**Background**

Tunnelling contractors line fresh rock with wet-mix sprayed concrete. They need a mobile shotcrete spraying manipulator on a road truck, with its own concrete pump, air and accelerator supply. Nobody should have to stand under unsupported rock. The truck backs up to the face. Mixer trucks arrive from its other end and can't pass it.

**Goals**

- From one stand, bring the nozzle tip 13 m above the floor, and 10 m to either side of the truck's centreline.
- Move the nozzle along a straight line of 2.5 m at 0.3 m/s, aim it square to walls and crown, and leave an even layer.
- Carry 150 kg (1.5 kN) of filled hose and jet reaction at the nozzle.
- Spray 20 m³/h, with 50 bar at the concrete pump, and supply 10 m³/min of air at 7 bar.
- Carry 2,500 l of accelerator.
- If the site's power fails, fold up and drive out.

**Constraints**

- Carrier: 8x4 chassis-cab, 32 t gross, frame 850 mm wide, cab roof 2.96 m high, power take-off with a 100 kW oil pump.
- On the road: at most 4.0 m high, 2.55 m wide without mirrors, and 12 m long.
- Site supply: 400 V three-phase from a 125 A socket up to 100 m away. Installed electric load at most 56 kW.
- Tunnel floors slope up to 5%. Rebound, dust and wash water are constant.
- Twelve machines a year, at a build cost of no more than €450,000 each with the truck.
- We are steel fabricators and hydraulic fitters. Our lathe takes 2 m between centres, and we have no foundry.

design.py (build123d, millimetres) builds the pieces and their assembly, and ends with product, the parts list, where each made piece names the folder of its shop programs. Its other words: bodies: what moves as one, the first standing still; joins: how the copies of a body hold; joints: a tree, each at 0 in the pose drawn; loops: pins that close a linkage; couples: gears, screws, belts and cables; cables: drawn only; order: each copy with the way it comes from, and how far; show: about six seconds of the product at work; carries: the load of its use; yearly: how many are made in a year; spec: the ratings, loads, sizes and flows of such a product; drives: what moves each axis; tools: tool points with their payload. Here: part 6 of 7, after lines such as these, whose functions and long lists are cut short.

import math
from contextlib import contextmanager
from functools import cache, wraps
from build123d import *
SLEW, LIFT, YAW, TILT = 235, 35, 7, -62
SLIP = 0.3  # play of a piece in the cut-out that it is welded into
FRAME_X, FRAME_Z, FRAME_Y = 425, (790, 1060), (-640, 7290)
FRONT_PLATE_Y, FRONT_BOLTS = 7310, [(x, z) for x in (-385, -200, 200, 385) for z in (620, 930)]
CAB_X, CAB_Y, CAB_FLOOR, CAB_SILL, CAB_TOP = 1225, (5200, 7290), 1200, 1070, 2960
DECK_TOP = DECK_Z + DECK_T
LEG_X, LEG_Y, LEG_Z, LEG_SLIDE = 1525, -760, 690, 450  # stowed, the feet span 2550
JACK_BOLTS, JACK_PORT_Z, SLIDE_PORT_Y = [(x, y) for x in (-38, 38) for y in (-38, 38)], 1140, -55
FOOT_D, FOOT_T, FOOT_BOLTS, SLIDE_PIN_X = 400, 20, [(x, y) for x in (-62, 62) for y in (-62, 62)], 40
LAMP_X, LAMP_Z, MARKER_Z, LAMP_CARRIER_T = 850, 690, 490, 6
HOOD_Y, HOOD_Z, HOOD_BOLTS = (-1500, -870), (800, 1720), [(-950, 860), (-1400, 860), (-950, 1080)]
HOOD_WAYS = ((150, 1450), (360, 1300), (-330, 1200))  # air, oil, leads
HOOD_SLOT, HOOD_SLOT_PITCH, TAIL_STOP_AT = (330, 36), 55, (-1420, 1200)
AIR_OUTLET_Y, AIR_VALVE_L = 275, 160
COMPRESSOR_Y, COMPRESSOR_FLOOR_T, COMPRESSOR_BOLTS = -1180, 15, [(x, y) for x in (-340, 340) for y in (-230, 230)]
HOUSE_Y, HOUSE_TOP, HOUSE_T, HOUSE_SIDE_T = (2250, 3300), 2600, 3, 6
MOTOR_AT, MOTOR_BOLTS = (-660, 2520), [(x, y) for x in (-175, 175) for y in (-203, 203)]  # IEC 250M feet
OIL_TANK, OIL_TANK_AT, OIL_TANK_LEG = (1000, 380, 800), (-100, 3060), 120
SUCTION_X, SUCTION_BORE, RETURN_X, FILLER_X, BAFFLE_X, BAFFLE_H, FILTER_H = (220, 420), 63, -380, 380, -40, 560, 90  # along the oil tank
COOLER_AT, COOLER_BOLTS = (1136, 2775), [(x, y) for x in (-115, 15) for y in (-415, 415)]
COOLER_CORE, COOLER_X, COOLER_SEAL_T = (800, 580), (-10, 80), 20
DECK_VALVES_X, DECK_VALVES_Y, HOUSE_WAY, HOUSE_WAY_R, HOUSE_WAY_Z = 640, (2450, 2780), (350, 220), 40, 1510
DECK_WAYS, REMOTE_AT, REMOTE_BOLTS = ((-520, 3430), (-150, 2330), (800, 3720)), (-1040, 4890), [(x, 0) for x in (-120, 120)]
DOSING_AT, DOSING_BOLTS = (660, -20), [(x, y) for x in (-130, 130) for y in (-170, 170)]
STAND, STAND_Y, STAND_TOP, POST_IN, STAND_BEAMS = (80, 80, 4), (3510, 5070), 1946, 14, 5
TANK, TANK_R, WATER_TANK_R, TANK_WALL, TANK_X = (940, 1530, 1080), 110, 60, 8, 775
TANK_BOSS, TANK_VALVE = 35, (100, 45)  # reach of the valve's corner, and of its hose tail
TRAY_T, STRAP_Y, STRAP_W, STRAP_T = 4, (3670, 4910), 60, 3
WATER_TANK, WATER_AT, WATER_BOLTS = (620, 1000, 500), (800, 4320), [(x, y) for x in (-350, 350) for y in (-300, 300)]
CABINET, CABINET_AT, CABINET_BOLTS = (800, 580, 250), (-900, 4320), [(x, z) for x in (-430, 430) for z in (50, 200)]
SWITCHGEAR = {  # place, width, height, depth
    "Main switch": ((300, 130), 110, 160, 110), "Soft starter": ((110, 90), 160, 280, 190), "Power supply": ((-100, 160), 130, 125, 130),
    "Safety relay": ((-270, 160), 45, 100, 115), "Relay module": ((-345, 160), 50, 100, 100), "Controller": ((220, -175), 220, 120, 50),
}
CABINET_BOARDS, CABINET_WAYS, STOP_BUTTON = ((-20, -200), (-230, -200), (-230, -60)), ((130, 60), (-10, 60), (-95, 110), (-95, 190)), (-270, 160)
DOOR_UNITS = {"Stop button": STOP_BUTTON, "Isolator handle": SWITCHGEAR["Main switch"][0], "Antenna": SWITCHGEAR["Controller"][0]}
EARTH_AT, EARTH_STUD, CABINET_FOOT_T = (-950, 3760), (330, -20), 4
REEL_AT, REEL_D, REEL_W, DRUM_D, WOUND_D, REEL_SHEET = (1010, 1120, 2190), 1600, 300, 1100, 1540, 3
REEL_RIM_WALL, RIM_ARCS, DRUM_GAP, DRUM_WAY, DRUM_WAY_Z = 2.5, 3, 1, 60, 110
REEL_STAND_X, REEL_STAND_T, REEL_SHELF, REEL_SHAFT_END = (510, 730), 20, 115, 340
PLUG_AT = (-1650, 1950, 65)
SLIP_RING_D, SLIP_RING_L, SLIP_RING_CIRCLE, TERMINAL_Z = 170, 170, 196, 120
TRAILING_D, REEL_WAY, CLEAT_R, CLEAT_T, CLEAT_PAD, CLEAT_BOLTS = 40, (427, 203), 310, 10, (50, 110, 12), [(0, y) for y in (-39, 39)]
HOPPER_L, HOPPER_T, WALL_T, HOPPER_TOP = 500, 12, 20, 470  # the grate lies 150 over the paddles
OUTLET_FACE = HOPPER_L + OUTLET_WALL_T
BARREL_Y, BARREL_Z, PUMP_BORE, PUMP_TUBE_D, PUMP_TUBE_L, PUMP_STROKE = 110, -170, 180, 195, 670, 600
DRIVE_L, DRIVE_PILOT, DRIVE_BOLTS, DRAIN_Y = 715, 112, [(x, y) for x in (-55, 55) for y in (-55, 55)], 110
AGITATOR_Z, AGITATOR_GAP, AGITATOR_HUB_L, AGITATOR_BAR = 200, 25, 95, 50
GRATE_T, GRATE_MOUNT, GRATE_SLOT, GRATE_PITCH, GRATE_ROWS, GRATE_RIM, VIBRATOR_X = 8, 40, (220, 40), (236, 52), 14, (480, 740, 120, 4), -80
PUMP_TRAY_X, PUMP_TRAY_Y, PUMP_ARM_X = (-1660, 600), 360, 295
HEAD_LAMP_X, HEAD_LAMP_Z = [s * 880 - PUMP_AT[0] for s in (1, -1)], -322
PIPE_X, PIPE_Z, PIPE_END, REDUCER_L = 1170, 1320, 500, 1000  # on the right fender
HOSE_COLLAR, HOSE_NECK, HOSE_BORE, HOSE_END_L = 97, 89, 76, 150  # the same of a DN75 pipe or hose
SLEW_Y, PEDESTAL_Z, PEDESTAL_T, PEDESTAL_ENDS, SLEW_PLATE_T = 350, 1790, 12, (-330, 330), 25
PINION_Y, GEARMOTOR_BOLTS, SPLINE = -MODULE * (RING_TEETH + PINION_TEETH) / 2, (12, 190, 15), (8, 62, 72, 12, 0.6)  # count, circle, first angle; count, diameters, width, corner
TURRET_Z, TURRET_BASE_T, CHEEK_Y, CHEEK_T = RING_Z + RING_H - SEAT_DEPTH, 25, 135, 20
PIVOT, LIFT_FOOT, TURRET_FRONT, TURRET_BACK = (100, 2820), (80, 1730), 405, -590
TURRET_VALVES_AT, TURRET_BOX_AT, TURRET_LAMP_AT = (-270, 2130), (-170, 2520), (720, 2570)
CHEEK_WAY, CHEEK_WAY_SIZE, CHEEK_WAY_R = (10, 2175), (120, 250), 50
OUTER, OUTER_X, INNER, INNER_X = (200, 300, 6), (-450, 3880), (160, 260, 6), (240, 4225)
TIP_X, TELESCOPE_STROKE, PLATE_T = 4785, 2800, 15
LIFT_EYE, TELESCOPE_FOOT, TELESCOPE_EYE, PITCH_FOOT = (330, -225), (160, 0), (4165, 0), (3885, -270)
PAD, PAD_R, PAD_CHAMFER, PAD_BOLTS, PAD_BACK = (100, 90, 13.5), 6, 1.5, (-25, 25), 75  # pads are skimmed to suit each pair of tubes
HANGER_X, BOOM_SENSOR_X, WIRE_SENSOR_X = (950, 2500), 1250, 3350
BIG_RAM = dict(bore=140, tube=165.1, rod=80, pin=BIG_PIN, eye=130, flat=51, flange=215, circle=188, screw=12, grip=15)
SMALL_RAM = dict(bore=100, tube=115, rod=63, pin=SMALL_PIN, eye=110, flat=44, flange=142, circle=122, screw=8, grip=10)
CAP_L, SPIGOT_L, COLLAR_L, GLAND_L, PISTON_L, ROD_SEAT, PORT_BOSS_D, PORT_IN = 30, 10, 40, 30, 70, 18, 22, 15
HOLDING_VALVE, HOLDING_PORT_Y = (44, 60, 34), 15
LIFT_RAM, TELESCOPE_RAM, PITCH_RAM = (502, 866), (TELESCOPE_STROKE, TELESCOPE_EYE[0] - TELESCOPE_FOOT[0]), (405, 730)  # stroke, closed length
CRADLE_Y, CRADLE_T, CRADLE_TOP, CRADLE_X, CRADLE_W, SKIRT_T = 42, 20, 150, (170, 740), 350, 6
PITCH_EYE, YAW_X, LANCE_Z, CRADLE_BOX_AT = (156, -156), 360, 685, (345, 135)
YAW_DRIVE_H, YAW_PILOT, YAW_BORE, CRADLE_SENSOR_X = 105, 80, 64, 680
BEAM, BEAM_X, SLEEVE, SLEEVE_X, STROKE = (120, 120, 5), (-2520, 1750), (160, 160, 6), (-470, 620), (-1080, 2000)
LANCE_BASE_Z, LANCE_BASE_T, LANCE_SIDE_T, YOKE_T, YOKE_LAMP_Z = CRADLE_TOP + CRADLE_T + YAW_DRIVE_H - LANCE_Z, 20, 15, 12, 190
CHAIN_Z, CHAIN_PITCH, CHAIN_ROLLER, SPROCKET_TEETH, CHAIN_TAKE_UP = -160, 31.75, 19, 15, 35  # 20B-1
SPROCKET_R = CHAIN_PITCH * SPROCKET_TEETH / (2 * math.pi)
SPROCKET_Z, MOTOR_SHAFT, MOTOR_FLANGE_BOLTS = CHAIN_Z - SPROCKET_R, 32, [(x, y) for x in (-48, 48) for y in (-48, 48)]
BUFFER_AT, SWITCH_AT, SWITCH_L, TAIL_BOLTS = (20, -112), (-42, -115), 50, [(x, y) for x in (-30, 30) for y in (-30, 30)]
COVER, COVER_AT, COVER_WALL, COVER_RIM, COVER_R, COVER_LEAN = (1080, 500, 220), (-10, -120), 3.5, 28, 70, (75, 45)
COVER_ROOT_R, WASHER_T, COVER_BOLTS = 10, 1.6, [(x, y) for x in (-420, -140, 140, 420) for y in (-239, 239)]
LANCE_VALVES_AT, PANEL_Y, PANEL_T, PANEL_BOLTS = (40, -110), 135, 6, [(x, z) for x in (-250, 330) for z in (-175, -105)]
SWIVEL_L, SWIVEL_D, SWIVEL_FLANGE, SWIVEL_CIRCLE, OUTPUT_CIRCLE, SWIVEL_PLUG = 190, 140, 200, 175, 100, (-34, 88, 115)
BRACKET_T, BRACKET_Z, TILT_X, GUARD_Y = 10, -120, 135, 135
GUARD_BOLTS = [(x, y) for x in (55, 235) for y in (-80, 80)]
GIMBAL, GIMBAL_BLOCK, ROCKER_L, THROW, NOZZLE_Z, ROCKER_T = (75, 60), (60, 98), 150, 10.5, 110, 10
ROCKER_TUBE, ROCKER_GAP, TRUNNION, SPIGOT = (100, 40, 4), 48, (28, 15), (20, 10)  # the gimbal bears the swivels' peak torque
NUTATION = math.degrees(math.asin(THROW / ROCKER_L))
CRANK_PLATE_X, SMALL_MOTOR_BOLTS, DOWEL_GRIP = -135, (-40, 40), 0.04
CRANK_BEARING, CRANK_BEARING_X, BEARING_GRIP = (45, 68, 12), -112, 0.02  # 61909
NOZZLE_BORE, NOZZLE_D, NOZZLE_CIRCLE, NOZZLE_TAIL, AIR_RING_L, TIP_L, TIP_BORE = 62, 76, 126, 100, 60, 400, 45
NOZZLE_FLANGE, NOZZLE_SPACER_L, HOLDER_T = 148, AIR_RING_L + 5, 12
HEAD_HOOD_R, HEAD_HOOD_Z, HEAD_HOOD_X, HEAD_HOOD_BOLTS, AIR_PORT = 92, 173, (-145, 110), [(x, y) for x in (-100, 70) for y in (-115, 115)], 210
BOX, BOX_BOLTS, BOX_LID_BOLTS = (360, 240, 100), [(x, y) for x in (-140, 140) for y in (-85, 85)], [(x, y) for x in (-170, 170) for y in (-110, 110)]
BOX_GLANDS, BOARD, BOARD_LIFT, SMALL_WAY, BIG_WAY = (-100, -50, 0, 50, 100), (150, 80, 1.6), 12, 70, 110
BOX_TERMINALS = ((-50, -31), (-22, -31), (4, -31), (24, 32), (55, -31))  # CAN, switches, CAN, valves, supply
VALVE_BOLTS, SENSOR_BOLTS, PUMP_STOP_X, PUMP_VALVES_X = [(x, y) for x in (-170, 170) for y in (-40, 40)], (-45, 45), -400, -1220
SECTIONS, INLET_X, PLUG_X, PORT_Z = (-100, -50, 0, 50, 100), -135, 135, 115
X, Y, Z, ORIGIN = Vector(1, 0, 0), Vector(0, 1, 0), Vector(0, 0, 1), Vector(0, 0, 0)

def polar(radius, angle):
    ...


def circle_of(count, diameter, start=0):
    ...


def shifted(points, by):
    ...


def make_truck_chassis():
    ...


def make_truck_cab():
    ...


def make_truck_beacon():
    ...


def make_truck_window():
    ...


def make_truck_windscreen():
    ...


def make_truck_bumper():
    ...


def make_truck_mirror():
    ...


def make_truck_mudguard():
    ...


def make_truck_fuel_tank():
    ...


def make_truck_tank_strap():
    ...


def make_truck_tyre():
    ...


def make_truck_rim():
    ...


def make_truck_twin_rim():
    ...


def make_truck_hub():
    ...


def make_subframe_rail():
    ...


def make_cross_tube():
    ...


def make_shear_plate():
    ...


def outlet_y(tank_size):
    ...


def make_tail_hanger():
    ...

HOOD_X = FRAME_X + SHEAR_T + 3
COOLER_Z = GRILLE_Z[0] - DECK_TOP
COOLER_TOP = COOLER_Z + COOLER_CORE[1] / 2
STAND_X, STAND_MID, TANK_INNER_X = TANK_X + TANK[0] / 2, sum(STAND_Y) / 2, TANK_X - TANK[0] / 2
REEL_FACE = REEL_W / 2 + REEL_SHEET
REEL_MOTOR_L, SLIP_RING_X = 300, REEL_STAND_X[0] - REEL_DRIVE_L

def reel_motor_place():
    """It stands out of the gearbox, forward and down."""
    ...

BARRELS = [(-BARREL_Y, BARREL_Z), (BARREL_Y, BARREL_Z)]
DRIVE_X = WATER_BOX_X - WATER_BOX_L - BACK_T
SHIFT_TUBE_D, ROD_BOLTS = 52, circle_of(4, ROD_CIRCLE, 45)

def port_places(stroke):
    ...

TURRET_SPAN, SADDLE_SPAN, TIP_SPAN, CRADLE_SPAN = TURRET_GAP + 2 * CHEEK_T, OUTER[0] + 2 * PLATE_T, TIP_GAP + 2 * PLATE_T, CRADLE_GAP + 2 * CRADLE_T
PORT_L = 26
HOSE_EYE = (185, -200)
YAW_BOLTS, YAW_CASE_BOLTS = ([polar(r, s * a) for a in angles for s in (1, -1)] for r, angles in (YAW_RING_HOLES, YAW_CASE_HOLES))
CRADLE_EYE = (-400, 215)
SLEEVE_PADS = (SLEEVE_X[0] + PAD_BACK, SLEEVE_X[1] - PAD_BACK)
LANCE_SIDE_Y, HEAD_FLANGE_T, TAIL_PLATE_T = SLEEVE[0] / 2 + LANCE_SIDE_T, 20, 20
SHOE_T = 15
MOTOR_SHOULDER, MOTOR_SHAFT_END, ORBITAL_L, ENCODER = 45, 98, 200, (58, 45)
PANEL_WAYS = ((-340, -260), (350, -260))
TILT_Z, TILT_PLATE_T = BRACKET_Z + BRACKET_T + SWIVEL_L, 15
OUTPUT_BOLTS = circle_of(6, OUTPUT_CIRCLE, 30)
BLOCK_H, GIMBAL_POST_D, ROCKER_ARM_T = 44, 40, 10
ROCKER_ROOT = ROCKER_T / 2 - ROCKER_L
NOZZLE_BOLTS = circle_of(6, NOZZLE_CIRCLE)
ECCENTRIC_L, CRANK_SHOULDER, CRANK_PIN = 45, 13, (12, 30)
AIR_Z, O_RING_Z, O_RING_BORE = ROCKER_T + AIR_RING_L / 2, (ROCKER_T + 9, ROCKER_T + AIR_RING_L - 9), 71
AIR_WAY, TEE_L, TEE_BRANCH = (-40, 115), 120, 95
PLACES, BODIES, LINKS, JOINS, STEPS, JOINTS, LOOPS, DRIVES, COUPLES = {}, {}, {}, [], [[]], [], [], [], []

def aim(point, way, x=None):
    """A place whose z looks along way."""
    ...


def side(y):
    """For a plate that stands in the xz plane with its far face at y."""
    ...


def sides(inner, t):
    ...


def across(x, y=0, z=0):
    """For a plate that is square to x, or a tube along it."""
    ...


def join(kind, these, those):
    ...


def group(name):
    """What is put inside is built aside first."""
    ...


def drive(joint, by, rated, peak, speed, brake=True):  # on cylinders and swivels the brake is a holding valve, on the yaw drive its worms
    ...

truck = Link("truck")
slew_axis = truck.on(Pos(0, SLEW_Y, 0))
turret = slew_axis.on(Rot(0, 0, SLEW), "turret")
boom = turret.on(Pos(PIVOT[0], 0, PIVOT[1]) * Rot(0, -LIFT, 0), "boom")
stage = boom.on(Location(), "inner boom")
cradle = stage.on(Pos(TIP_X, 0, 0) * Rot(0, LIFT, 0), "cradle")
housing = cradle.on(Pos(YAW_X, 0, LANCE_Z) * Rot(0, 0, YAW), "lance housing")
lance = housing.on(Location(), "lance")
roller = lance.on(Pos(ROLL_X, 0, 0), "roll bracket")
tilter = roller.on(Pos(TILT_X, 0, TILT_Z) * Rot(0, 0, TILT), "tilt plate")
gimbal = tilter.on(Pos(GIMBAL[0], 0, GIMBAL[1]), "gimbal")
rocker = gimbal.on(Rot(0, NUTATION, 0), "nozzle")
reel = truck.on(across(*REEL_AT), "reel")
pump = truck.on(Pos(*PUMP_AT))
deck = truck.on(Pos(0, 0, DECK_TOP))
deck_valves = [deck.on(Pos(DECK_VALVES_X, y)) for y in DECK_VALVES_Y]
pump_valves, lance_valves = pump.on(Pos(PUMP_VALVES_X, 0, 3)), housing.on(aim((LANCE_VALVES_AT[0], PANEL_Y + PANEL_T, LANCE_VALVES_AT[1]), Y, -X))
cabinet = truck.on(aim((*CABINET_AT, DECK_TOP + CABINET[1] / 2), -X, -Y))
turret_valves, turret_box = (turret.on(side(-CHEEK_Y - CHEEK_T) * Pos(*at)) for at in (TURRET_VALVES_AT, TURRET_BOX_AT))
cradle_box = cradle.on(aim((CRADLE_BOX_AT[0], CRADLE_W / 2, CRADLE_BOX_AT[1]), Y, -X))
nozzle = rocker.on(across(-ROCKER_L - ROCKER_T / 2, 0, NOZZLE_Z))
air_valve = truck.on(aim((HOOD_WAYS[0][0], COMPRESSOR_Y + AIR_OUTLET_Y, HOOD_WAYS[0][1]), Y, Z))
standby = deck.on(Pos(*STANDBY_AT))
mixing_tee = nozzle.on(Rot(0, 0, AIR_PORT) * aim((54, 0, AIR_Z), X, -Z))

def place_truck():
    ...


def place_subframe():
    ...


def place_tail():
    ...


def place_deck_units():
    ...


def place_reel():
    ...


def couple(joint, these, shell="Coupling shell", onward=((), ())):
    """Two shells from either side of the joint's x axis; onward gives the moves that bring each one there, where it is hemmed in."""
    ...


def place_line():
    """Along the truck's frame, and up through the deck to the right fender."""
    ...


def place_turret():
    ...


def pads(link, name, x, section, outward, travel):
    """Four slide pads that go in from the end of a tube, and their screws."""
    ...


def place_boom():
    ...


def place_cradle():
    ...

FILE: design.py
def place_lance():
    with group("lance housing") as whole:
        base = housing.put("Lance base", Pos(0, 0, LANCE_BASE_Z))
        plates = housing.put("Lance side", *sides(SLEEVE[0] / 2, LANCE_SIDE_T), weld=base)
        sleeve = housing.put("Lance sleeve", across(SLEEVE_X[0]), weld=plates)
        housing.put("Chain shoe", side(SHOE_T / 2), way=X, travel=800, weld=sleeve)
        yokes = ((SLEEVE_X[0] + YOKE_T, -X), (SLEEVE_X[1] - YOKE_T, X))
        for x, way in yokes:
            housing.put("Lance yoke", aim(X * x, way, Z.cross(way)), way=way, weld=sleeve)
        for x, (_, way) in zip(SLEEVE_PADS, yokes):
            pads(housing, "Slide pad", x, SLEEVE, way, PAD_BACK + PAD[0] / 2)
    housing.fit(whole)
    housing.screws("Bolt M16x45", YAW_BOLTS, z=LANCE_BASE_Z + LANCE_BASE_T, aside=lambda x, y: [X * math.copysign(600, x) if abs(y) < SLEEVE[0] / 2 else Z * 600])
    for x, way in yokes:
        yoke = housing.on(aim(X * x + way * YOKE_T, way, Z.cross(way)))
        yoke.put("Work lamp", Pos(0, YOKE_LAMP_Z), travel=30)
        yoke.put("Proximity switch", Pos(*SWITCH_AT), travel=SWITCH_L + 10)
    seat = housing.on(aim((0, -LANCE_SIDE_Y, SPROCKET_Z), Y, Z))
    rotor = seat.on(Location(), "sprocket")
    wheel = rotor.put("Sprocket", way=Y, travel=500)
    by = seat.fit(seat.add("Stroke motor") + rotor.add("Stroke shaft"), -Z, 110)
    seat.screws("Screw M12x30", MOTOR_FLANGE_BOLTS, -Z, -15)
    rotor.on(Pos(0, 0, LANCE_SIDE_Y + 9)).unit("End washer", "Screw M10x25", [(0, 0)], 6, travel=120)
    with group("lance beam") as whole:
        beam = lance.put("Lance beam", across(BEAM_X[0]))
        lance.put("Head flange", across(BEAM_X[1]), way=X, weld=beam)
        lance.put("Beam plug", across(BEAM_X[0]), way=-X, weld=beam)
    lance.fit(whole, X, SLEEVE_X[1] - BEAM_X[0] + 100)
    chain = lance.fit(lance.add("Lance chain", Pos(0, 0, CHAIN_Z)), in_place="threaded")
    lance.put("Nut M16", across(BEAM_X[0], 0, CHAIN_Z), way=-X, travel=60)  # locks the take-up
    lance.put("Beam tail plate", across(BEAM_X[0] - TAIL_PLATE_T), way=-X)
    lance.on(across(BEAM_X[0] - TAIL_PLATE_T)).screws("Bolt M10x35", TAIL_BOLTS, -Z)
    for x, t, way in ((BEAM_X[0], TAIL_PLATE_T, -X), (BEAM_X[1], HEAD_FLANGE_T, X)):
        lance.screws("Nut M16", [X * x + way * t + Z * CHAIN_Z], way)
        lance.put("Buffer", aim((x, way.X * BUFFER_AT[0], BUFFER_AT[1]), -way), way=-way, travel=30)
    near = housing.on(side(PANEL_Y + PANEL_T))
    near.put("Panel spacer", *(Pos(*p, PANEL_T) for p in PANEL_BOLTS), way=-Z)
    with group("valve panel") as whole:
        near.put("Valve panel")
        near.put("Big grommet", *(Pos(*p) for p in PANEL_WAYS), way=-Z, travel=40)
        lance_valves.unit("Valve bank", "Screw M8x25", VALVE_BOLTS, 10)
        lance_valves.screws("Nut M8", VALVE_BOLTS, -Z, -PANEL_T)
    near.fit(whole, -Z)
    near.screws("Bolt M10x60", PANEL_BOLTS, -Z)
    cover = housing.on(aim((COVER_AT[0], PANEL_Y + PANEL_T, COVER_AT[1]), Y, -X))
    cover.put("Lance cover")
    cover.put("Cover washer", *(Pos(*p, COVER_WALL) for p in COVER_BOLTS))
    cover.screws("Screw M6x12", COVER_BOLTS, z=COVER_WALL + WASHER_T)
    housing.joint("stroke", "slide", lance, ORIGIN, X, STROKE)
    seat.joint("sprocket", "hinge", rotor, ORIGIN, Z)
    COUPLES.append({"follows": "sprocket", "drive": "stroke", "ratio": math.degrees(1 / SPROCKET_R), "between": wheel + chain, "unit": True})
    drive("stroke", by, 8000, 9200, 400)


def place_head():
    for name, fixed, moving, seat, bolts, span in (
        ("roll", lance, roller, aim((-SWIVEL_L, 0, 0), X, -Y), "Screw M10x30", (-180, 180)),
        ("tilt", roller, tilter, Pos(TILT_X, 0, BRACKET_Z + BRACKET_T) * Rot(0, 0, -90), "Screw M10x25", (-120 - TILT, 120 - TILT)),
    ):
        case = roller.on(seat, fixed.name)
        output = case.on(Location(), moving.name) if moving is roller else tilter.on(Pos(0, 0, -SWIVEL_L))
        by = case.fit(case.add("Swivel case") + output.add("Swivel output"))
        case.screws(bolts, circle_of(6, SWIVEL_CIRCLE), z=15)
        case.joint(name, "hinge", moving, ORIGIN, Z, span)
        drive(name, by, 900, 1100, 45)
        if moving is roller:
            roller.put("Roll bracket", Rot(90, 0, 0), way=X)
            roller.screws("Screw M10x25", [(BRACKET_T, y, z) for y, z in OUTPUT_BOLTS], X)
    roller.put("Head guard", across(0), way=-Z)
    roller.screws("Bolt M8x12", GUARD_BOLTS, -Z, BRACKET_Z - 3)
    with group("tilt plate") as whole:
        base = tilter.put("Tilt plate")
        tilter.put("Crank plate", across(CRANK_PLATE_X - 8), weld=base)
        support = tilter.put("Bearing plate", across(CRANK_BEARING_X), weld=base)
        tilter.put("Gimbal post", Pos(GIMBAL[0], 0, TILT_PLATE_T), weld=base)
    tilter.fit(whole)
    tilter.screws("Screw M10x30", OUTPUT_BOLTS, z=TILT_PLATE_T)
    seat = tilter.on(aim((CRANK_PLATE_X - 8, 0, GIMBAL[1]), X, Z))
    crank = seat.on(Location(), "eccentric")
    by = seat.fit(seat.add("Nutation motor") + crank.add("Nutation shaft"), -Z, 60)
    seat.screws("Screw M8x16", [(0, y) for y in SMALL_MOTOR_BOLTS], -Z, -8)
    outboard = Pos(0, 0, CRANK_BEARING_X - CRANK_PLATE_X + 8)
    rings = seat.fit(seat.add("Crank bearing", outboard) + crank.add("Crank bearing ring", outboard), travel=40)
    hub = crank.put("Eccentric", Pos(0, 0, CRANK_SHOULDER), travel=40, press=rings[1:])
    join("press", rings[:1], support)
    crank.screws("Set screw M8x12", [(0, 18, CRANK_SHOULDER + 10)], Y)
    pin = crank.put("Crank pin", Pos(THROW, 0, CRANK_SHOULDER + ECCENTRIC_L - 12), travel=30, press=hub)
    gimbal.put("Gimbal block", Pos(0, 0, -BLOCK_H / 2), travel=60)
    tilter.on(Pos(GIMBAL[0], 0, GIMBAL[1] + BLOCK_H / 2 + SLIP)).unit("Gimbal washer", "Bolt M10x20", [(0, 0)], 6, travel=30)
    with group("rocker") as whole:
        upright = rocker.put("Rocker plate", across(-ROCKER_L - ROCKER_T / 2))
        tube = rocker.put("Rocker tube", across(ROCKER_ROOT), way=X, weld=upright)
        rocker.put("Rocker arm", *sides(ROCKER_TUBE[0] / 2, ROCKER_ARM_T), way=X, weld=upright + tube)
        centre = (tilter.frame.inverse() * rocker.frame * Pos(-ROCKER_L, 0, 0)).position
        ball = rocker.fit(rocker.add("Ball seat", across(-ROCKER_L)) + tilter.on(Location(), crank.name).add("Ball", across(*centre)), -X, 30)
        join("press", ball[:1], upright)
    tilter.fit(whole, path=[X * 15, Z * 200])
    join("press", ball[1:], pin)
    for way in (Y, -Y):
        gimbal.on(aim(way * GIMBAL_BLOCK[1] / 2, way)).unit("Trunnion", "Screw M8x40", [(0, 0)], TRUNNION[1], travel=30)
    with group("nozzle body") as whole:
        mouth = nozzle.on(aim(-Z * NOZZLE_TAIL, -Z, Y))
        couple(mouth, nozzle.put("Nozzle body") + mouth.put("Hose end", travel=30), "Hose shell")
    nozzle.fit(whole, -Z, 100)
    nozzle.put("Nozzle spacer", *(Pos(*p, ROCKER_T) for p in NOZZLE_BOLTS), travel=25)
    nozzle.put("Air seal", *(Pos(0, 0, z) for z in O_RING_Z), travel=90)
    nozzle.put("Air ring", Pos(0, 0, ROCKER_T) * Rot(0, 0, AIR_PORT), travel=90)
    nozzle.put("Nozzle tip", Pos(0, 0, ROCKER_T + AIR_RING_L), travel=40)
    nozzle.on(Pos(0, 0, ROCKER_T + NOZZLE_SPACER_L)).unit("Tip holder", "Screw M8x25", NOZZLE_BOLTS, HOLDER_T, travel=TIP_L)
    tilter.put("Head hood", across(0))
    tilter.screws("Screw M6x12", HEAD_HOOD_BOLTS, z=TILT_PLATE_T + 3)
    mixing_tee.put("Mixing tee", travel=100)
    seat.joint("nutation", "hinge", crank, ORIGIN, Z)
    tilter.joint("gimbal", "hinge", gimbal, (GIMBAL[0], 0, GIMBAL[1]), Z, (-NUTATION - 1, NUTATION + 1))
    gimbal.joint("rocker", "hinge", rocker, ORIGIN, Y, (-2 * NUTATION - 1, 1))
    rocker.loop(crank, (-ROCKER_L, 0, 0), X, type="ball")
    drive("nutation", by, 50, 65, 540, False)


for place in (place_truck, place_subframe, place_tail, place_deck_units, place_line, place_reel, place_turret, place_boom, place_cradle, place_lance, place_head):
    place()


# ---------------------------------------------------------------- hoses and cables

# Supply rails
#   400 V, 3 phases and earth, 125 A: site plug, trailing cable, slip ring, main switch; from there the soft starter (motor, 98 A) and the power supply (2 A).
#     The trailing cable bears 114 A fully wound, and the main switch's overload trip of 110 A guards it.
#     The earth core goes on to the motor and the cabinet's stud, which bonds door and deck; its slip ring bonds the reel.
#   24 V, 40 A: power supply, or without mains the truck's batteries. Unswitched it feeds the controller, the logic of the five valve boards, sensors, lamps and fan (12 A in all).
#   24 V for the drives, 25 A: through the safety relay's contactor. The three stop buttons, the remote's stop and a lost radio link each open it and the motor's line contactor;
#     the valves centre, the spring brakes of slew, reel and stroke close, the holding valves lock the cylinders and swivels, the air valve shuts,
#     and compressor, standby pump and vibrator stop.
#   5 V, 0.5 A: a converter on each valve board. The truck's own 24 V also feeds the tail lamps, the headlamps and the standby pump (170 A).
# Valve boards, each with ten coil outputs of 1.2 A, two switch inputs and CAN, with a TVS array at both CAN plugs
#   Cabinet 1, first deck bank: boom supply, slew, reel, dosing pump, one spare; slew encoder on CAN; flowmeter, and the reel's switch, which stops it with three turns left.
#   Cabinet 2, second deck bank: two outriggers, two jacks, pump supply; the legs' two stowed switches, which warn the driver; its loom also carries the cooler's fan.
#   Cabinet 3, pump bank: two pump rams, two shift cylinders, agitator; the rams' end switches; its loom also carries the vibrator and the pump's stop button.
#   Turret box, turret bank: lift, telescope, pitch, yaw, lance supply; boom inclinometer and draw wire on CAN; turret lamp.
#   Cradle box, lance bank: roll, tilt, nutation, stroke, one spare; cradle inclinometer and the encoders of yaw, stroke, roll and tilt on CAN; stroke switches; lance lamps.
# Relay module, 15 A each: air valve (0.8 A), power take-off valve, standby pump's contactor and vibrator (4.2 A) from the drives' rail; cooler fan (8.3 A) from the unswitched one.
# Oil: the tandem pump gives 133 l/min to the concrete pump (one ram 115, agitator 8, shift cylinders 7) and 104 to the boom; its limiter keeps both within 51 kW.
#   The concrete pump's half works at up to 250 bar, the boom's at 210. Port relief valves keep jacks, outriggers and shift cylinders at 210 bar, and the agitator at 175.
#   Each half draws through a suction of 63 of its own, at 0.7 m/s or less. The standby pump feeds both deck banks through check valves. The compressor runs off the truck's power take-off.

CABLES = []
FRAME_LINE, HOSE_BEND = (-465, 1020), 450
BIGHT_AT, BIGHT_DOWN, BIGHT_UP = (100, -780), (660, -1890, 1400), (300, -1700, 1530)  # the concrete hose is 20 m long: centre of its spare bight, and the tops of its two legs
BIGHT_SLING, BIGHT_RING = (805, -1680, 1330), (210, -1700, 1650)  # hold the falling leg, and guide the rising one
HOSE_SAG = 130  # the loops of the air, accelerator and yaw hoses hang so much lower: their length for telescope and stroke run out
CONCRETE, OIL, AIR, WIRE, EARTH = "#2e2723 rubber", "#1c1c20 rubber", "#4a4541 rubber", "#26282c plastic", "#8fb52a plastic"
CONCRETE_D, AIR_D, DOSE_D, SUPPLY_D, TWIN_D, LINE_D, SUCTION_D, MAINS_D, LOOM_D, LEAD_D = 90, 38, 18, 26, 20, 14, 76, 28, 12, 6


def cable(d, finish, *legs, r=0):
    """A leg is a link and corners in its frame; the corners are rounded with r, or with four diameters."""
    names, corners = zip(*((link.name, Vector(link.at(*p))) for link, *points in legs for p in points))
    runs = [b - a for a, b in zip(corners, corners[1:])]
    want = [0] + [(r or 4 * d) * math.tan(math.radians(a.get_angle(b)) / 2) for a, b in zip(runs, runs[1:])] + [0]
    share = [min(1, run.length / (a + b + 1e-6)) for run, a, b in zip(runs, want, want[1:])]
    through, last = [], None
    for k, (name, corner) in enumerate(zip(names, corners)):
        for j, s in ((k - 1, -1), (k, 1)):
            if 0 <= j < len(runs):
                way = runs[j].normalized()
                p = corner + way * s * want[k] * min(share[max(k - 1, 0): k + 1])
                if last is None or (p - last).length > 1:
                    through.append([name, [round(v, 1) for v in p], [round(v, 3) for v in way]])
                    last = p
    CABLES.append({"d": d, "finish": finish, "through": through})


def port(bank, x, rise, y=0):
    return bank, (x, y, PORT_Z), (x, y, PORT_Z + rise)


def terminal(link, at, z, rise):
    """Up from a connector on a valve board that lies on a floor at z."""
    return link, (*at, z + BOARD_LIFT + 11), (*at, z + BOARD_LIFT + 11 + rise)


def gland_way(box, k, out=50):
    x = BOX_GLANDS[k]
    return (*terminal(box, BOX_TERMINALS[k], 4, 48), (x, -98, 50), (x, -BOX[1] / 2 - 18 - out, 50))


def hanging(link, *points):
    """Corners that move with a link, measured in the turret's frame."""
    return turret.on(Location(), link.name), *points


def back(leg):
    return leg[0], *leg[:0:-1]


def along_frame(by):
    """Clipped to the truck's frame, under the cab and inside its doors."""
    x, z = FRAME_LINE
    return (x - by, 3750, z), (x - by, FRONT_PLATE_Y + 110, z)

def deck_hoses():
    first, second = deck_valves
    lane, low, high, (way_x, way_y) = [DECK_VALVES_X + x for x in SECTIONS], 1440, 1490, DECK_WAYS[0]
    shaft_z, (_, motor_y), (_, tank_y) = DECK_TOP + 250, MOTOR_AT, OIL_TANK_AT
    for x in SUCTION_X:
        cable(SUCTION_D, OIL, (truck, (OIL_TANK_AT[0] + x, tank_y - OIL_TANK[1] / 2 - 60, shaft_z), (OIL_TANK_AT[0] + x, motor_y + 95, shaft_z)))
    cable(SUPPLY_D, OIL, (truck, (320, motor_y, shaft_z + 140), (320, motor_y, 1760)), back(port(first, INLET_X, 420, -20)))
    cable(SUPPLY_D, OIL, (truck, (120, motor_y, shaft_z + 140), (120, motor_y, 1820)), back(port(second, INLET_X, 480, -20)))
    core_x, core_top, filter_x = COOLER_AT[0] + sum(COOLER_X) / 2, DECK_TOP + COOLER_TOP, OIL_TANK_AT[0] + RETURN_X
    for bank, z in zip(deck_valves, (2050, 2100)):
        cable(SUPPLY_D, OIL, port(bank, INLET_X, z - DECK_TOP - PORT_Z, 20), (truck, (core_x, bank.at(0, 0, 0)[1] + 80, z), (core_x, bank.at(0, 0, 0)[1] + 80, core_top)))
    cable(50, OIL, (truck, (core_x, tank_y, core_top), (core_x, tank_y, 2430), (filter_x, tank_y, 2430), (filter_x, tank_y, DECK_TOP + OIL_TANK_LEG + OIL_TANK[2] + FILTER_H)), r=160)
    out = lambda bank, k, z: (*port(bank, SECTIONS[k], z - DECK_TOP - PORT_Z), (SECTIONS[k], 2080 - bank.at(0, 0, 0)[1], z - DECK_TOP))
    reel_motor = truck.on(across(REEL_STAND_X[0], *REEL_AT[1:]) * aim(ORIGIN, -Z, X) * reel_motor_place().location)
    well = lambda k, y, x, z: ((lane[k], y, z), (x, y - 150, z))
    cable(SUPPLY_D, OIL, out(first, 0, low), (truck, *well(0, 1900, 60, 1440), (60, 450, 1440)), (turret, (-150, -105, 1750), (-150, -105, 2120), (-200, -40, 2310), (CHEEK_WAY[0], -20, 2268), (CHEEK_WAY[0], -530, 2262)),
          back(port(turret_valves, INLET_X, 260)))
    cable(TWIN_D, OIL, out(first, 1, low), (truck, (lane[1], 1900, 1400), (0, 1650, 1400), (0, SLEW_Y + PINION_Y + 52, 1400)))
    cable(TWIN_D, OIL, out(first, 2, low), (truck, (lane[2], 1950, low), (435, 1820, 1560)), (reel_motor, (0, 0, REEL_MOTOR_L + 240), (0, 0, REEL_MOTOR_L)))
    cable(TWIN_D, OIL, out(first, 3, low), (truck, (lane[3], 1650, 1270), (lane[3], 700, 1270), (DOSING_AT[0], 420, DECK_TOP + 370), (DOSING_AT[0], DOSING_AT[1] + 230, DECK_TOP + 370)))
    x, z = HOOD_WAYS[1]
    cable(AIR_D, OIL, (truck, (190, 4600, 720), (190, 4450, 720), (280, 4200, 720), (280, -290, 720), (280, -290, 1275), (x, -700, z), (x, COMPRESSOR_Y - 70, z), (x, COMPRESSOR_Y - 70, HOOD_Z[0] + 320)), r=115)  # from the power take-off
    for k, (s, hand) in enumerate(((1, "right"), (-1, "left"))):
        way = (s * SLIDE_PIN_X, LEG_Y + s * SLIDE_PORT_Y)
        cable(LINE_D, OIL, out(second, 2 * k, high), (truck, *well(2 * k, 1960 - 100 * k, s * 150, high), (s * 150, 1100, 1320), (s * 150, -400, 1320), (*way, 1320), (*way, LEG_Z), (s * 130, way[1], LEG_Z), (s * 130, LEG_Y - s * 26, LEG_Z)))
        cable(LEAD_D, WIRE, port(second, PLUG_X, 190 + 15 * k, -10 - 15 * k), (truck, (DECK_VALVES_X + PLUG_X + 20, 2600, 1533 + 12 * k), (DECK_VALVES_X + PLUG_X + 20, 2000, 1533 + 12 * k), (s * 120, 1780, high), (s * 120, 1100, 1320),
              (s * 120, -400, 1320), (way[0] - s * 10, way[1], 1320), (way[0] - s * 10, way[1], LEG_Z - 15), (s * 100, way[1], LEG_Z - 15), (s * 100, LEG_Y - s * 22, LEG_Z - 15)))  # stowed switch
        cable(TWIN_D, OIL, out(second, 2 * k + 1, high), (truck, *well(2 * k + 1, 1910 - 100 * k, s * 185, high), (s * 185, 1100, 1350), (s * 185, -560, 1350), (s * 700, -560, 1240), (s * 1050, -640, 1240), (s * 1300, -640, 1150)),
              (LINKS[f"{hand} leg"], (0, s * 260, JACK_PORT_Z), (0, s * 58, JACK_PORT_Z)))
    cable(SUPPLY_D, OIL, port(second, SECTIONS[4], high - DECK_TOP - PORT_Z), (truck, (lane[4], way_y - 20, high), (way_x + 15, way_y - 20, 1380), (way_x + 15, way_y - 20, FRAME_LINE[1]), *along_frame(0)),
          (pump, (-1300, -440, 330)), back(port(pump_valves, INLET_X, 210)))
    tap = OIL_TANK_AT[0] + SUCTION_X[0], tank_y - OIL_TANK[1] / 2 - 35
    cable(TWIN_D, OIL, (truck, (*tap, shaft_z - 43), (*tap, DECK_TOP + 40)), (standby, (100, 170, 40), (100, 110, 75), (100, 45, 75)))  # the standby pump's suction
    for k, bank in enumerate(deck_valves):
        cable(LINE_D, OIL, (standby, (170, 20 - 40 * k, 75), (225 + 25 * k, 20 - 40 * k, 75 + 25 * k)), (bank, (-245 + 25 * k, 0, 55 + 30 * k), (-150, 0, 55)))


def pump_hoses():
    vibrator_z = HOPPER_TOP + GRATE_MOUNT + GRATE_T + 50
    for k, (y, z) in enumerate(BARRELS):
        cable(SUPPLY_D, OIL, port(pump_valves, SECTIONS[k], 110 + 40 * k), (pump, (-1400, 1.4 * y, 228 + 40 * k), (DRIVE_X - DRIVE_L + 40, y, 200), (DRIVE_X - DRIVE_L + 40, y, z + 52.5)))
        cable(LEAD_D, WIRE, port(pump_valves, PLUG_X, 30, 0.27 * y), (pump, (-1070, 1.3 * y, 140), (-1070, 2.1 * y, 20), (-1550, 2.1 * y, 20), (-1550, y, -50), (-1550, y, z + 52.5)))  # end switches
    cable(TWIN_D, OIL, (pump, *((DRIVE_X - 70, y, BARREL_Z + rise) for y, rise in ((-BARREL_Y, 52.5), (-BARREL_Y, 135), (BARREL_Y, 135), (BARREL_Y, 52.5)))))  # slave line: the one ram drives the other back
    for k, (s, hand) in enumerate(((1, "front"), (-1, "back"))):
        cable(TWIN_D, OIL, port(pump_valves, SECTIONS[2 + k], 110 + 30 * k), (pump, (-1000, s * 340, 228)), (LINKS[f"{hand} shift barrel"], (90, 200, 0), (90, SHIFT_TUBE_D / 2, 0)))
    cable(TWIN_D, OIL, port(pump_valves, SECTIONS[4], 190), (pump, (-1000, 400, 308), (-300, 540, 308), (840, 540, AGITATOR_Z), (840, 0, AGITATOR_Z), (OUTLET_FACE + ORBITAL_L, 0, AGITATOR_Z)))
    cable(LEAD_D, WIRE, port(pump_valves, PLUG_X, 40, 20), (pump, (-1000, 260, 20), (-640, 260, 20), (-540, 20, 30), (PUMP_STOP_X - 34, 20, 30)))
    cable(LEAD_D, WIRE, port(pump_valves, PLUG_X, 60, -20), (pump, (-1000, -270, 200), (-400, 0, vibrator_z), (VIBRATOR_X - 70, 0, vibrator_z)))


def festoon(y, start=0, end=None, rise=0, sag=0):
    """The loops of the thin hoses, which lie side by side: over the turret, under the boom, and from the lance housing to the head."""
    eye = [(boom, (HANGER_X[1] + x, HOSE_EYE[0] + y, HOSE_EYE[1] + rise)) for x in (-110, 110)]
    loops = [(turret, -660, 1930), (turret, -530, 2230), (turret, -340, 2620), (turret, 0, 2930), (boom, 400, 3090), (boom, 830, 3010), (boom, 1280, 2850 - sag), (boom, 1720, 3110), (boom, 1960, 3660),
             *eye, (boom, 2600, 3960), (boom, 2900, 3600 - sag), (boom, 3230, 3470 - sag), (boom, 3460, 3760 - sag), (stage, 3360, 4760), (stage, 3470, 5090), (stage, 3770, 5090), (stage, 3850, 4500 - sag),
             (cradle, 4160, 4270 - sag), (cradle, 4500, 4510 - sag), (cradle, 4620, 5130), (housing, 4890, 5350), (housing, 5170, 5230), (housing, 5230, 4630 - sag), (lance, 5440, 4200 - sag), (lance, 5710, 4570 - sag), (lance, 5900, 5420)]
    depth = lambda x: 290 if x < 500 else HOSE_EYE[0] + 20 if x < 3900 else 300
    return [leg if len(leg) == 2 else hanging(leg[0], (leg[1], depth(leg[1]) + y, leg[2] + rise)) for leg in loops[start:end]]


def out_back(y, z):
    """Out of the turret's back, and round to its side."""
    return turret, (-330, y, z), (TURRET_BACK - 110, y, z), (TURRET_BACK - 110, 290 + y, z - 60)


def spray_hoses():
    # An open U hangs from the tail, and its foot lies on the ground: the boom draws it up through the ring, and its weight takes the slack back
    turn = shifted(circle_of(6, 2 * HOSE_BEND / math.cos(math.pi / 6), 30)[:4], BIGHT_AT)
    foot = [(*p, CONCRETE_D / 2) for p in ((BIGHT_AT[0] + HOSE_BEND, BIGHT_DOWN[1]), *turn, BIGHT_UP[:2])]
    cable(CONCRETE_D, CONCRETE, (truck, (PIPE_X, PIPE_END - REDUCER_L - HOSE_END_L, PIPE_Z), (PIPE_X, -1150, PIPE_Z), BIGHT_DOWN, *foot, BIGHT_UP),
          hanging(boom, (1870, 910, 2380), (2150, 380, 3340), (2680, 60, 3690), (3210, 0, 3410), (3680, -60, 3220), (4100, -150, 3500)),
          hanging(cradle, (4190, -250, 4130), (4060, -380, 5200), (4080, -400, 5779)), (cradle, (CRADLE_X[1] + 120, *CRADLE_EYE)), hanging(cradle, (5270, -300, 5700), (5330, -150, 4730)),
          hanging(lance, (5440, -50, 4130), (5760, 100, 3940), (6080, 300, 4250), (6230, 560, 5140)), (nozzle, (150, -520, -620), (0, 0, -610), (0, 0, -NOZZLE_TAIL - HOSE_END_L)), r=HOSE_BEND)
    # Slings: the hoses slide through their rings as the boom runs out
    cable(8, "steel", (boom, (HANGER_X[1] + 5, HOSE_EYE[0] - 60, HOSE_EYE[1] - 52)), hanging(boom, (2410, 222, 3565)))
    for ring in (BIGHT_SLING, BIGHT_RING):
        cable(8, "steel", (truck, (HOOD_X, HOOD_Y[0] - 15, HOOD_Z[1]), ring))
    cable(8, "steel", (stage, (4250, TIP_SPAN / 2, 40)), hanging(stage, (3620, 205, 5090)))
    cable(8, "steel", (housing, (SLEEVE_X[1] - YOKE_T / 2, 90, -205)), hanging(housing, (5030, 300, 5300)))
    x, z = HOOD_WAYS[0]
    cable(AIR_D, AIR, (air_valve, (0, 0, AIR_VALVE_L)), (truck, (x, 150, z), (x, 430, z + 30)), (turret, (-160, 90, 1750), (-160, 90, 1900), (-190, 30, 2080)), out_back(0, 2075), *festoon(0, 1, sag=HOSE_SAG), (roller, (-290, -200, -420), (-270, -190, 20)),
          (mixing_tee, (0, 0, 220), (0, 0, TEE_L)), r=300)
    reach, tail = TANK_BOSS + TANK_VALVE[0], TANK_VALVE[1]
    valve_y, valve_z, tee_y, dosing_x, dosing_y = STAND_MID + outlet_y(TANK), STAND_TOP + TRAY_T - reach, 3625, DOSING_AT[0] + 250, DOSING_AT[1] - 135
    cable(DOSE_D, AIR, (truck, (dosing_x, dosing_y, DECK_TOP + 500), (1020, dosing_y, DECK_TOP + 500), (1020, 130, 1500), (720, 330, 1480), (200, 330, 1480)),
          (turret, (-130, 110, 1750), (-130, 110, 2100), (-200, 70, 2175)), out_back(29, 2175), *festoon(29, 1, sag=HOSE_SAG),
          (roller, (-290, 60, -560), (-260, 190, -200), (-230, 190, 100)), (mixing_tee, (170, 0, TEE_BRANCH), (40, 0, TEE_BRANCH)), r=250)
    cable(32, AIR, (truck, (TANK_X, valve_y - tail, valve_z), (TANK_X, 3480, valve_z), (TANK_X, 3420, 1570), (TANK_X, 2900, 1570), (765, 2600, 1570), (765, 2080, 1570), (850, 1800, 1260), (850, 330, 1260),
                    (1050, 130, 1280), (1050, dosing_y, DECK_TOP + 240), (dosing_x, dosing_y, DECK_TOP + 240)))
    cable(32, AIR, (truck, (tail - TANK_X, valve_y, valve_z), (300, valve_y, valve_z), (560, tee_y, valve_z), (TANK_X - 16, tee_y, valve_z)))
    (x, y), z = DECK_WAYS[2], DECK_TOP - reach
    cable(32, AIR, (truck, (x, WATER_AT[1] + outlet_y(WATER_TANK) - tail, z), (x, y, z), (x, y, 1450), (TANK_X, tee_y, 1650), (TANK_X, tee_y, valve_z - 16)))  # rinsing


def arm_hoses():
    way_x = CHEEK_WAY[0]
    inward = lambda k, y, rise, z, x=0: (port(turret_valves, SECTIONS[k], rise, y), (turret, (way_x + x, -CHEEK_Y - CHEEK_T - PORT_Z - rise, z), (way_x + x, -70, z)))
    port_top = lambda name, ram, s, x=0: LINKS[name].on(aim((x + ram["flat"] + CAP_L + port_places(0)[0], 0, s * (ram["bore"] / 2 + 2.5 + PORT_L)), Z * s, X))
    lift, telescope, pitch = port_top("lift barrel", BIG_RAM, 1), port_top("boom", SMALL_RAM, 1, TELESCOPE_FOOT[0]), port_top("pitch barrel", SMALL_RAM, -1)
    length, _, height = HOLDING_VALVE
    for valve, (stroke, _) in ((lift, LIFT_RAM), (telescope, TELESCOPE_RAM), (pitch, PITCH_RAM)):
        near, far = port_places(stroke)
        cable(12, "zinc steel", (valve, (length / 2, 0, height / 2), (100, 0, height / 2), (far - near - 120, 0, 36), (far - near, 0, 36), (far - near, 0, 0)), r=36)  # from the holding valve to the rod's port
    to_valve = lambda valve, s: (valve, (0, s * HOLDING_PORT_Y, height + 110), (0, s * HOLDING_PORT_Y, height))
    cable(LINE_D, OIL, *inward(4, -20, 70, 2085), (turret, (-70, -15, 2075)), to_valve(lift, -1))
    cable(LINE_D, OIL, *inward(4, 20, 70, 2150, -20), (turret, (-70, 15, 2130)), to_valve(lift, 1))
    for k, y in enumerate((HOLDING_PORT_Y, -HOLDING_PORT_Y)):
        cable(LINE_D, OIL, *inward(3, 40 * k - 20, 110, 2115 + 65 * k, 10), (turret, (-420, y, 2250 + 40 * k)), (boom, (-580, y, 95)), (telescope, (-length / 2, y, height / 2)))
    cable(SUPPLY_D, OIL, *inward(1, 0, 190, 2215, 25), out_back(-33, 2150), *festoon(-33, 1, 22), hanging(housing, (4850, 167, 5500)), (housing, (375, 20, -270), (375, 230, -270), (340, 335, -130)),
          back(port(lance_valves, INLET_X, 81)), r=200)
    for k, y in enumerate((20, -20)):
        cable(LINE_D, OIL, *inward(2, y, 150, 2195 + 2 * y, -25), out_back(46 + 15 * k, 2090 + 25 * k), *festoon(46 + 15 * k, 1, 22), hanging(cradle, (4480, 270 + 15 * k, 5230)), hanging(stage, (3950 + 40 * k, 130, 4900 - 30 * k)),
              to_valve(pitch, 2 * k - 1), r=200)
    rear, front = PANEL_WAYS
    ends = (
        [(roller, (-300, 112, -92)), (roller.on(Location(), lance.name), (-105, 112, -92), (-105, 20, -85))],
        [(roller, (-300, 118, -62), (218, 118, -40), (218, 20, -25))],
        [(tilter, (-345, -60, -200), (-345, 0, GIMBAL[1]), (CRANK_PLATE_X - 120, 0, GIMBAL[1]))],
    )
    for k, end in enumerate(ends):
        x, z = front[0] - 25 + 8 * k, front[1] + 20 - 22 * k
        cable(LINE_D, OIL, port(lance_valves, SECTIONS[k], 62), (housing, (180 - 20 * k, 316, z + 40), (x, 265, z), (x, 60, z), (x + 130, 80 + 16 * k, -520)), *festoon(46 + 15 * k, 23), (roller, (-400, 130 + 16 * k, -260)), *end, r=200)
    x, z = rear
    cable(TWIN_D, OIL, port(lance_valves, SECTIONS[3], 80), (housing, (-240, 330, z + 90), (x + 10, 240, z + 10), (x + 10, -220, z + 10), (-200, -220, SPROCKET_Z), (-52, -220, SPROCKET_Z)))
    cable(LINE_D, OIL, *inward(0, 0, 230, 2245, -10), out_back(76, 2140), *festoon(50, 1, 21, 22, HOSE_SAG), (cradle, (YAW_X + 330, 100, -330), (YAW_X + 330, -300, -200), (YAW_X + 330, -270, 220), (YAW_X + 237, -270, 220)), r=200)
    cable(LINE_D, OIL, (cradle, (YAW_X - 153, -270, 220), (YAW_X + 153, -270, 220)))
    cable(LEAD_D, WIRE, port(lance_valves, PLUG_X, 20, -25), (housing, (x + 15, 200, z - 25), (x + 15, -290, z - 25), (-120, -290, SPROCKET_Z), (0, -LANCE_SIDE_Y - ORBITAL_L - ENCODER[1] - 50, SPROCKET_Z),
                                                             (0, -LANCE_SIDE_Y - ORBITAL_L - ENCODER[1], SPROCKET_Z)))  # stroke encoder
    aside, reach, along = SWIVEL_PLUG
    roll_x, tilt_x, tilt_z = along - SWIVEL_L, TILT_X + reach, BRACKET_Z + BRACKET_T + along
    plugs = (roller.on(Location(), lance.name), (roll_x, 112, -108), (roll_x, -aside, -reach)), (roller, (tilt_x, 118, tilt_z), (tilt_x, -aside, tilt_z))
    for k, end in enumerate(plugs):
        x, z = front[0] + 20 + 10 * k, front[1] - 10 + 15 * k
        cable(LEAD_D, WIRE, (lance_valves, (-150, -25 - 10 * k, 30), (-190, -25 - 10 * k, 30)), (housing, (x, 200, z), (x, 40 - 10 * k, z), (x + 130, 50 - 10 * k, -520)), *festoon(88 + 8 * k, 23),
              (roller, (-400, 176 + 8 * k, -260), (-300, 118, -110 + 130 * k)), end, r=120)  # encoders of roll and tilt

def wiring():
    cable(TRAILING_D, "#cdc2b9 plastic", (truck, PLUG_AT, (-1400, *PLUG_AT[1:]), (-1400, PLUG_AT[1], 1300), (-900, PLUG_AT[1], 1250), (0, HOUSE_Y[0] - 75, 1250), (REEL_AT[0], HOUSE_Y[0] - 75, 1260)),
          (reel, (WOUND_D / 2 + 60, -300, 0), (WOUND_D / 2 + 10, 0, 0)))
    lying, crest = REEL_FACE + CLEAT_PAD[2] + TRAILING_D / 2, REEL_FACE + 92
    inner_end = ((DRUM_D / 2 + 6, DRUM_WAY_Z), (470, DRUM_WAY_Z), (388, lying), (238, lying), (165, crest), (-2, crest), (-2, SLIP_RING_X - TERMINAL_Z - REEL_AT[0]))
    cable(TRAILING_D, "#cdc2b9 plastic", (reel, *((*polar(r, REEL_WAY[1]), z) for r, z in inner_end)), r=3 * TRAILING_D)  # through the cleat and the shaft, to the slip ring's terminals
    ring_x, ring_y = SLIP_RING_X - SLIP_RING_L / 2, REEL_AT[1] + SLIP_RING_D / 2
    cable(LEAD_D, WIRE, (truck, (ring_x + 50, ring_y, REEL_AT[2]), (ring_x + 50, 1600, REEL_AT[2]), (ring_x + 50, 1900, 1650), (DECK_VALVES_X + PLUG_X - 35, 2080, 1535)), back(port(deck_valves[0], PLUG_X, 192, -5)))  # last turns
    (switch_x, switch_y), side_x = SWITCHGEAR["Main switch"][0], CABINET[0] / 2
    mains, motor, control, relays = CABINET_WAYS
    (way_x, way_y), (pump_way_x, pump_way_y), _ = DECK_WAYS
    cable(MAINS_D, WIRE, (truck, (ring_x, ring_y, REEL_AT[2]), (ring_x, 1600, REEL_AT[2]), (200, 1850, 1750), (-740, 1900, 1330), (-740, 2150, 1330), (-740, 2400, 1830), (-740, 2860, 1830), (-740, 3000, 1570), (-740, 3500, 1570)),
          (cabinet, (side_x + 180, *mains), (switch_x + 55, *mains)))
    cable(MAINS_D, WIRE, (cabinet, (190, *motor), (side_x + 180, *motor)), (truck, (-690, 3500, 1520), (-690, 2880, 1520), (-690, 2830, 1750), (MOTOR_AT[0] + 225, 2760, 1750), (MOTOR_AT[0] + 225, MOTOR_AT[1] + 110, 1750)))
    for d, a, b in ((20, (245, switch_y, 60), (190, switch_y, 60)), (8, (30, 160, 60), (-35, 160, 60)), (8, (-165, 160, 60), (-247.5, 160, 60)), (LEAD_D, (*STOP_BUTTON, 129), (*STOP_BUTTON, CABINET[2] + 6))):
        cable(d, WIRE, (cabinet, a, b))
    cable(LEAD_D, WIRE, (cabinet, (-270, 210, 50), (-270, 262, 50), (60, 262, 50), (60, 230, 50)))  # line contactor
    cable(LEAD_D, WIRE, (cabinet, (-130, 97.5, 40), (-130, -100, 70), (70, -130, 40), (110, -130, 40)))  # controller
    cable(LEAD_D, WIRE, (cabinet, (*DOOR_UNITS["Antenna"], 64), (*DOOR_UNITS["Antenna"], CABINET[2] + 6)))
    x, y = EARTH_STUD
    cable(8, EARTH, (cabinet, (x, switch_y - 80, 24), (x, y + 6, 24)))
    cable(8, EARTH, (cabinet, (x, y - 6, 24), (x, y - 70, 24), (x - 60, y - 110, 130), (x, y - 70, CABINET[2] - 8), (x, y - 6, CABINET[2] - 8)))  # door
    cable(8, EARTH, (cabinet, (side_x + 15, -200, 50), (side_x + 160, -200, 50)), (deck, (*EARTH_AT, 20)))  # deck, and through it frame and boom
    for k, (x, y) in enumerate(CABINET_BOARDS):
        cable(8, WIRE, (cabinet, (-285 + 15 * k, 110, 70), (-285 + 15 * k, 40, 70 + 12 * k)), back(terminal(cabinet, (x - 55, y + 31), 14, 33 + 12 * k)))  # both 24 V rails
        cable(LEAD_D, WIRE, (cabinet, (110, -150 - 15 * k, 50), (70, -150 - 15 * k, 85)), back(terminal(cabinet, (x + 50, y + 31), 14, 48)))  # CAN
    leave = lambda k: [(cabinet, (60, control[0] + 14 * (k // 2) - 7, control[1] + 14 * (k % 2)), (side_x + 130 + 30 * k, control[0] + 14 * (k // 2) - 7, control[1] + 14 * (k % 2)))]
    for k, ((x, y), bank) in enumerate(zip(CABINET_BOARDS, deck_valves)):
        lane_x, z = 520 + 20 * k, 1580
        cable(LOOM_D, WIRE, terminal(cabinet, (x, y - 33), 14, 75 + 14 * k), *leave(k), (truck, (lane_x, 3430 + 20 * k, z), (lane_x, 3200, z), (DECK_VALVES_X + PLUG_X + 50 * (1 - k), 2950, 1660)), back(port(bank, PLUG_X, 320)))
    x, y = CABINET_BOARDS[2]
    cable(LOOM_D, WIRE, terminal(cabinet, (x, y - 33), 14, 75), *leave(2), (truck, (way_x - 20, 3640, 1400), (way_x - 20, way_y + 10, 1380), (way_x - 20, way_y + 10, FRAME_LINE[1]), *along_frame(25)), (pump, (-1060, -440, 260)), back(port(pump_valves, PLUG_X, 140)))
    cable(LOOM_D, WIRE, (cabinet, (-270, 110, 90), (-270, 20, 124)), *leave(3), (truck, (-650, 3480, 1450), (-650, 2860, 1450), (-650, 2830, 1830), (-650, 2400, 1830), (-650, 2150, 1330), (-650, 2000, 1330), (-60, 1600, 1440), (-60, 450, 1440)),
          (turret, (-130, 30, 1750), (-130, 30, 2200), (CHEEK_WAY[0] - 30, -40, 2250), (CHEEK_WAY[0] - 30, -205, 2250)), back(gland_way(turret_box, 4, 70)))
    cable(LEAD_D, WIRE, port(deck_valves[1], PLUG_X, 245, 22), (truck, (COOLER_AT[0] - 190, COOLER_AT[1] + 27, DECK_TOP + COOLER_Z)))
    cable(LEAD_D, WIRE, port(deck_valves[0], PLUG_X, 150, -22), (truck, (DECK_VALVES_X + PLUG_X, 2080, 1490), (720, 1930, 1530), (300, 1800, 1400), (-25, 1500, 1335), (-25, 200, 1335), (0, SLEW_Y + PINION_Y + 29, 1335)))
    cable(LEAD_D, WIRE, port(deck_valves[0], PLUG_X, 120, -30), (truck, (DECK_VALVES_X + PLUG_X, 2080, 1460), (660, 1750, 1240), (660, 500, 1240), (740, 300, 1240), (740, DOSING_AT[1] + 180, 1300), (DOSING_AT[0] + 50, DOSING_AT[1] + 100, 1330)))  # flowmeter
    for s in (1, -1):
        cable(LEAD_D, WIRE, (truck, (s * FRAME_X, -330, 830), (s * 462, -330, 830), (s * 462, -1610, 830), (s * 520, -1610, LAMP_Z), (s * (LAMP_X - 236), -1610, LAMP_Z)))
    cable(8, WIRE, (cabinet, (-292.5, 160, 60), (-320, 160, 60)))  # both rails and CAN to the relay module
    cable(8, WIRE, (cabinet, (-355, 110, 50), (-355, 30, 150), (-300, -110, 150), (60, control[0] - 12, 140), (side_x + 25, control[0] - 12, control[1] + 12)))  # fan and vibrator, into the looms
    fourth = lambda k: (cabinet, (-100, relays[0] + 14 * (k // 2) - 7, relays[1] + 14 * (k % 2) - 7), (side_x + 90 + 20 * k, relays[0] + 14 * (k // 2) - 7, relays[1] + 14 * (k % 2) - 7))
    switched = lambda k: ((cabinet, (-345 + 8 * k, 110, 60), (-345 + 8 * k, 20, 190)), fourth(k))
    down = lambda k: ((way_x - 20 + 14 * k, 3660, 1420), (way_x - 20 + 14 * k, way_y + 30, 1400), (way_x - 20 + 14 * k, way_y + 30, 700 - 15 * k))
    cable(10, WIRE, (cabinet, (-70, 97.5, 60), (-70, 40, 190), (-160, -20, 200)), fourth(3), (truck, *down(0), (-560, 3100, 700), (-560, 2900, 700)))  # the truck's 24 V
    cable(LEAD_D, WIRE, *switched(0), (truck, *down(1), (-300, 3600, 685), (-200, 4500, 700), (-200, 4600, 700)))  # the power take-off's valve
    cable(LEAD_D, WIRE, *switched(1), (truck, *down(2), (pump_way_x - 20, 3300, 670), (pump_way_x - 20, pump_way_y, 670), (pump_way_x - 20, pump_way_y, DECK_TOP + 60)), (standby, (-230, 0, 150), (-140, 10, 150)))
    cable(TWIN_D, WIRE, (truck, (-FRAME_X, pump_way_y, 640), (pump_way_x + 10, pump_way_y, 640), (pump_way_x + 10, pump_way_y, DECK_TOP + 40)), (standby, (-220, -15, 140), (-140, -10, 140)))  # from the batteries
    x, z = HOOD_WAYS[2]
    cable(8, WIRE, *switched(2), (truck, *down(3), (-300, 3300, 655), (-300, 1700, 830), (-300, 1500, 1066), (-300, -660, 1066), (x, -760, z), (x, -950, z), (-400, TAIL_STOP_AT[0], z), (-HOOD_X, *TAIL_STOP_AT)))  # tail stop button
    cable(LEAD_D, WIRE, (truck, (x, -790, z + 4), (x, -790, 1600)), (air_valve, (150, 0, 90), (100, 0, 90)))  # from the same loom
    for x in HEAD_LAMP_X:
        s = math.copysign(1, x)
        cable(LEAD_D, WIRE, (truck, (s * 880, CAB_Y[1], 700), (s * 880, 7450, 660)), (pump, (x, -PUMP_TRAY_Y, -400), (x, PUMP_TRAY_Y + 50, -400), (x, PUMP_TRAY_Y + 50, HEAD_LAMP_Z - 50)))
    cable(LOOM_D, WIRE, gland_way(turret_box, 3), (turret_valves, (PLUG_X + 15, 190, 190)), back(port(turret_valves, PLUG_X, 60, 15)))
    cable(LEAD_D, WIRE, gland_way(turret_box, 1), (turret_box, (-50, -190, 140), (330, -150, 130)), (turret, (470, -200, 2050), (470, 205, 2050), (560, 205, TURRET_LAMP_AT[1]), (TURRET_LAMP_AT[0] - 65, 205, TURRET_LAMP_AT[1])))
    far = -OUTER[0] / 2 - 16
    cable(LEAD_D, WIRE, gland_way(turret_box, 0), (turret_box, (-230, -190, 50), (-230, 220, 50)), (boom, (150, -200, 120), (BOOM_SENSOR_X - 150, far - 25, 15), (BOOM_SENSOR_X - 80, far, 20), (BOOM_SENSOR_X - 30, far, 20)))
    cable(LEAD_D, WIRE, (boom, (BOOM_SENSOR_X + 30, far, 20), (HANGER_X[1], far - 25, 20), (WIRE_SENSOR_X - 35, far, 20)))
    cable(1, "steel", (boom, (WIRE_SENSOR_X + 35, -145, 40)), (stage, (TIP_X - 260, -145, 40), (TIP_X - 250, -TIP_SPAN / 2, 40)))
    cable(LOOM_D, WIRE, gland_way(turret_box, 2), (turret_box, (0, -190, 170), (-300, -250, 120)), (turret, (TURRET_BACK - 60, -200, 2220), (TURRET_BACK - 60, 237, 2150)), *festoon(-53, 1, 22),
          back(gland_way(cradle_box, 4, 220)), r=50)
    x, z = PANEL_WAYS[0]
    cable(LOOM_D, WIRE, gland_way(cradle_box, 3, 90), (cradle, (600, 225, -110), (800, 150, -60), (800, 0, 0), (YAW_X, 0, 0)),  # up the yaw drive's bore, where it twists
          (housing, (0, 0, LANCE_BASE_Z + 60), (x - 22, 0, z - 40), (x - 22, 70, z), (x - 22, 220, z), (-230, 300, -130)), back(port(lance_valves, PLUG_X, 46)))
    cable(LEAD_D, WIRE, gland_way(cradle_box, 0), (cradle, (600, 225, -50), (780, 190, 100), (780, 0, 185), (CRADLE_SENSOR_X + 27.5, 0, 185)))
    cable(LEAD_D, WIRE, gland_way(cradle_box, 1, 70), (cradle, (570, 230, -70), (YAW_X + 195, 230, 305), (YAW_X + 195, 110, 305), (YAW_X + 195, 110, 268)))
    for s, end, (x, z) in zip((-1, 1), SLEEVE_X, PANEL_WAYS):
        start = lambda k: (port(lance_valves, PLUG_X, 30, 14 + 12 * k) if s < 0 else (lance_valves, (-150, 25 + 10 * k, 30), (-190, 25 + 10 * k, 30)), (housing, (x + s * 15 * k, 200, z + 38), (x + s * 15 * k, 112, z + 38)))
        cable(LEAD_D, WIRE, *start(0), (housing, (s * 430, 112, 60), (s * 430, 112, YOKE_LAMP_Z), (end + s * 40, 112, YOKE_LAMP_Z), (end + s * 40, 65, YOKE_LAMP_Z)))
        cable(LEAD_D, WIRE, *start(1), (housing, (end - s * 130, s * SWITCH_AT[0], -200), (end - s * 100, s * SWITCH_AT[0], SWITCH_AT[1]), (end - s * SWITCH_L, s * SWITCH_AT[0], SWITCH_AT[1])))


for lay in (deck_hoses, pump_hoses, spray_hoses, arm_hoses, wiring):
    lay()

if __name__ == "__main__":
    assembly = Compound(children=[
        PLACES["Truck chassis"][0] * make_truck_chassis(),  # Truck chassis-1
        PLACES["Truck cab"][0] * make_truck_cab(),  # Truck cab-1
        PLACES["Truck bumper"][0] * make_truck_bumper(),  # Truck bumper-1
        PLACES["Truck fuel tank"][0] * make_truck_fuel_tank(),  # Truck fuel tank-1
        *[at * make_truck_window() for at in PLACES["Truck window"]],  # Truck window
        PLACES["Truck windscreen"][0] * make_truck_windscreen(),  # Truck windscreen-1
        *[at * make_truck_mirror() for at in PLACES["Truck mirror"]],  # Truck mirror
        PLACES["Truck beacon"][0] * make_truck_beacon(),  # Truck beacon-1
        *[at * make_truck_tank_strap() for at in PLACES["Truck tank strap"]],  # Truck tank strap
        *[at * make_truck_hub() for at in PLACES["Truck hub"]],  # Truck hub
        *[at * make_truck_twin_rim() for at in PLACES["Truck twin rim"]],  # Truck twin rim
        *[at * make_truck_tyre() for at in PLACES["Truck tyre"]],  # Truck tyre
        *[at * make_truck_rim() for at in PLACES["Truck rim"]],  # Truck rim
        *[at * make_truck_mudguard() for at in PLACES["Truck mudguard"]],  # Truck mudguard
        *[at * make_subframe_rail() for at in PLACES["Subframe rail"]],  # Subframe rail
        *[at * make_cross_tube() for at in PLACES["Cross tube"]],  # Cross tube
        *[at * make_shear_plate() for at in PLACES["Shear plate"]],  # Shear plate
        *[at * make_tail_hanger() for at in PLACES["Tail hanger"]],  # Tail hanger
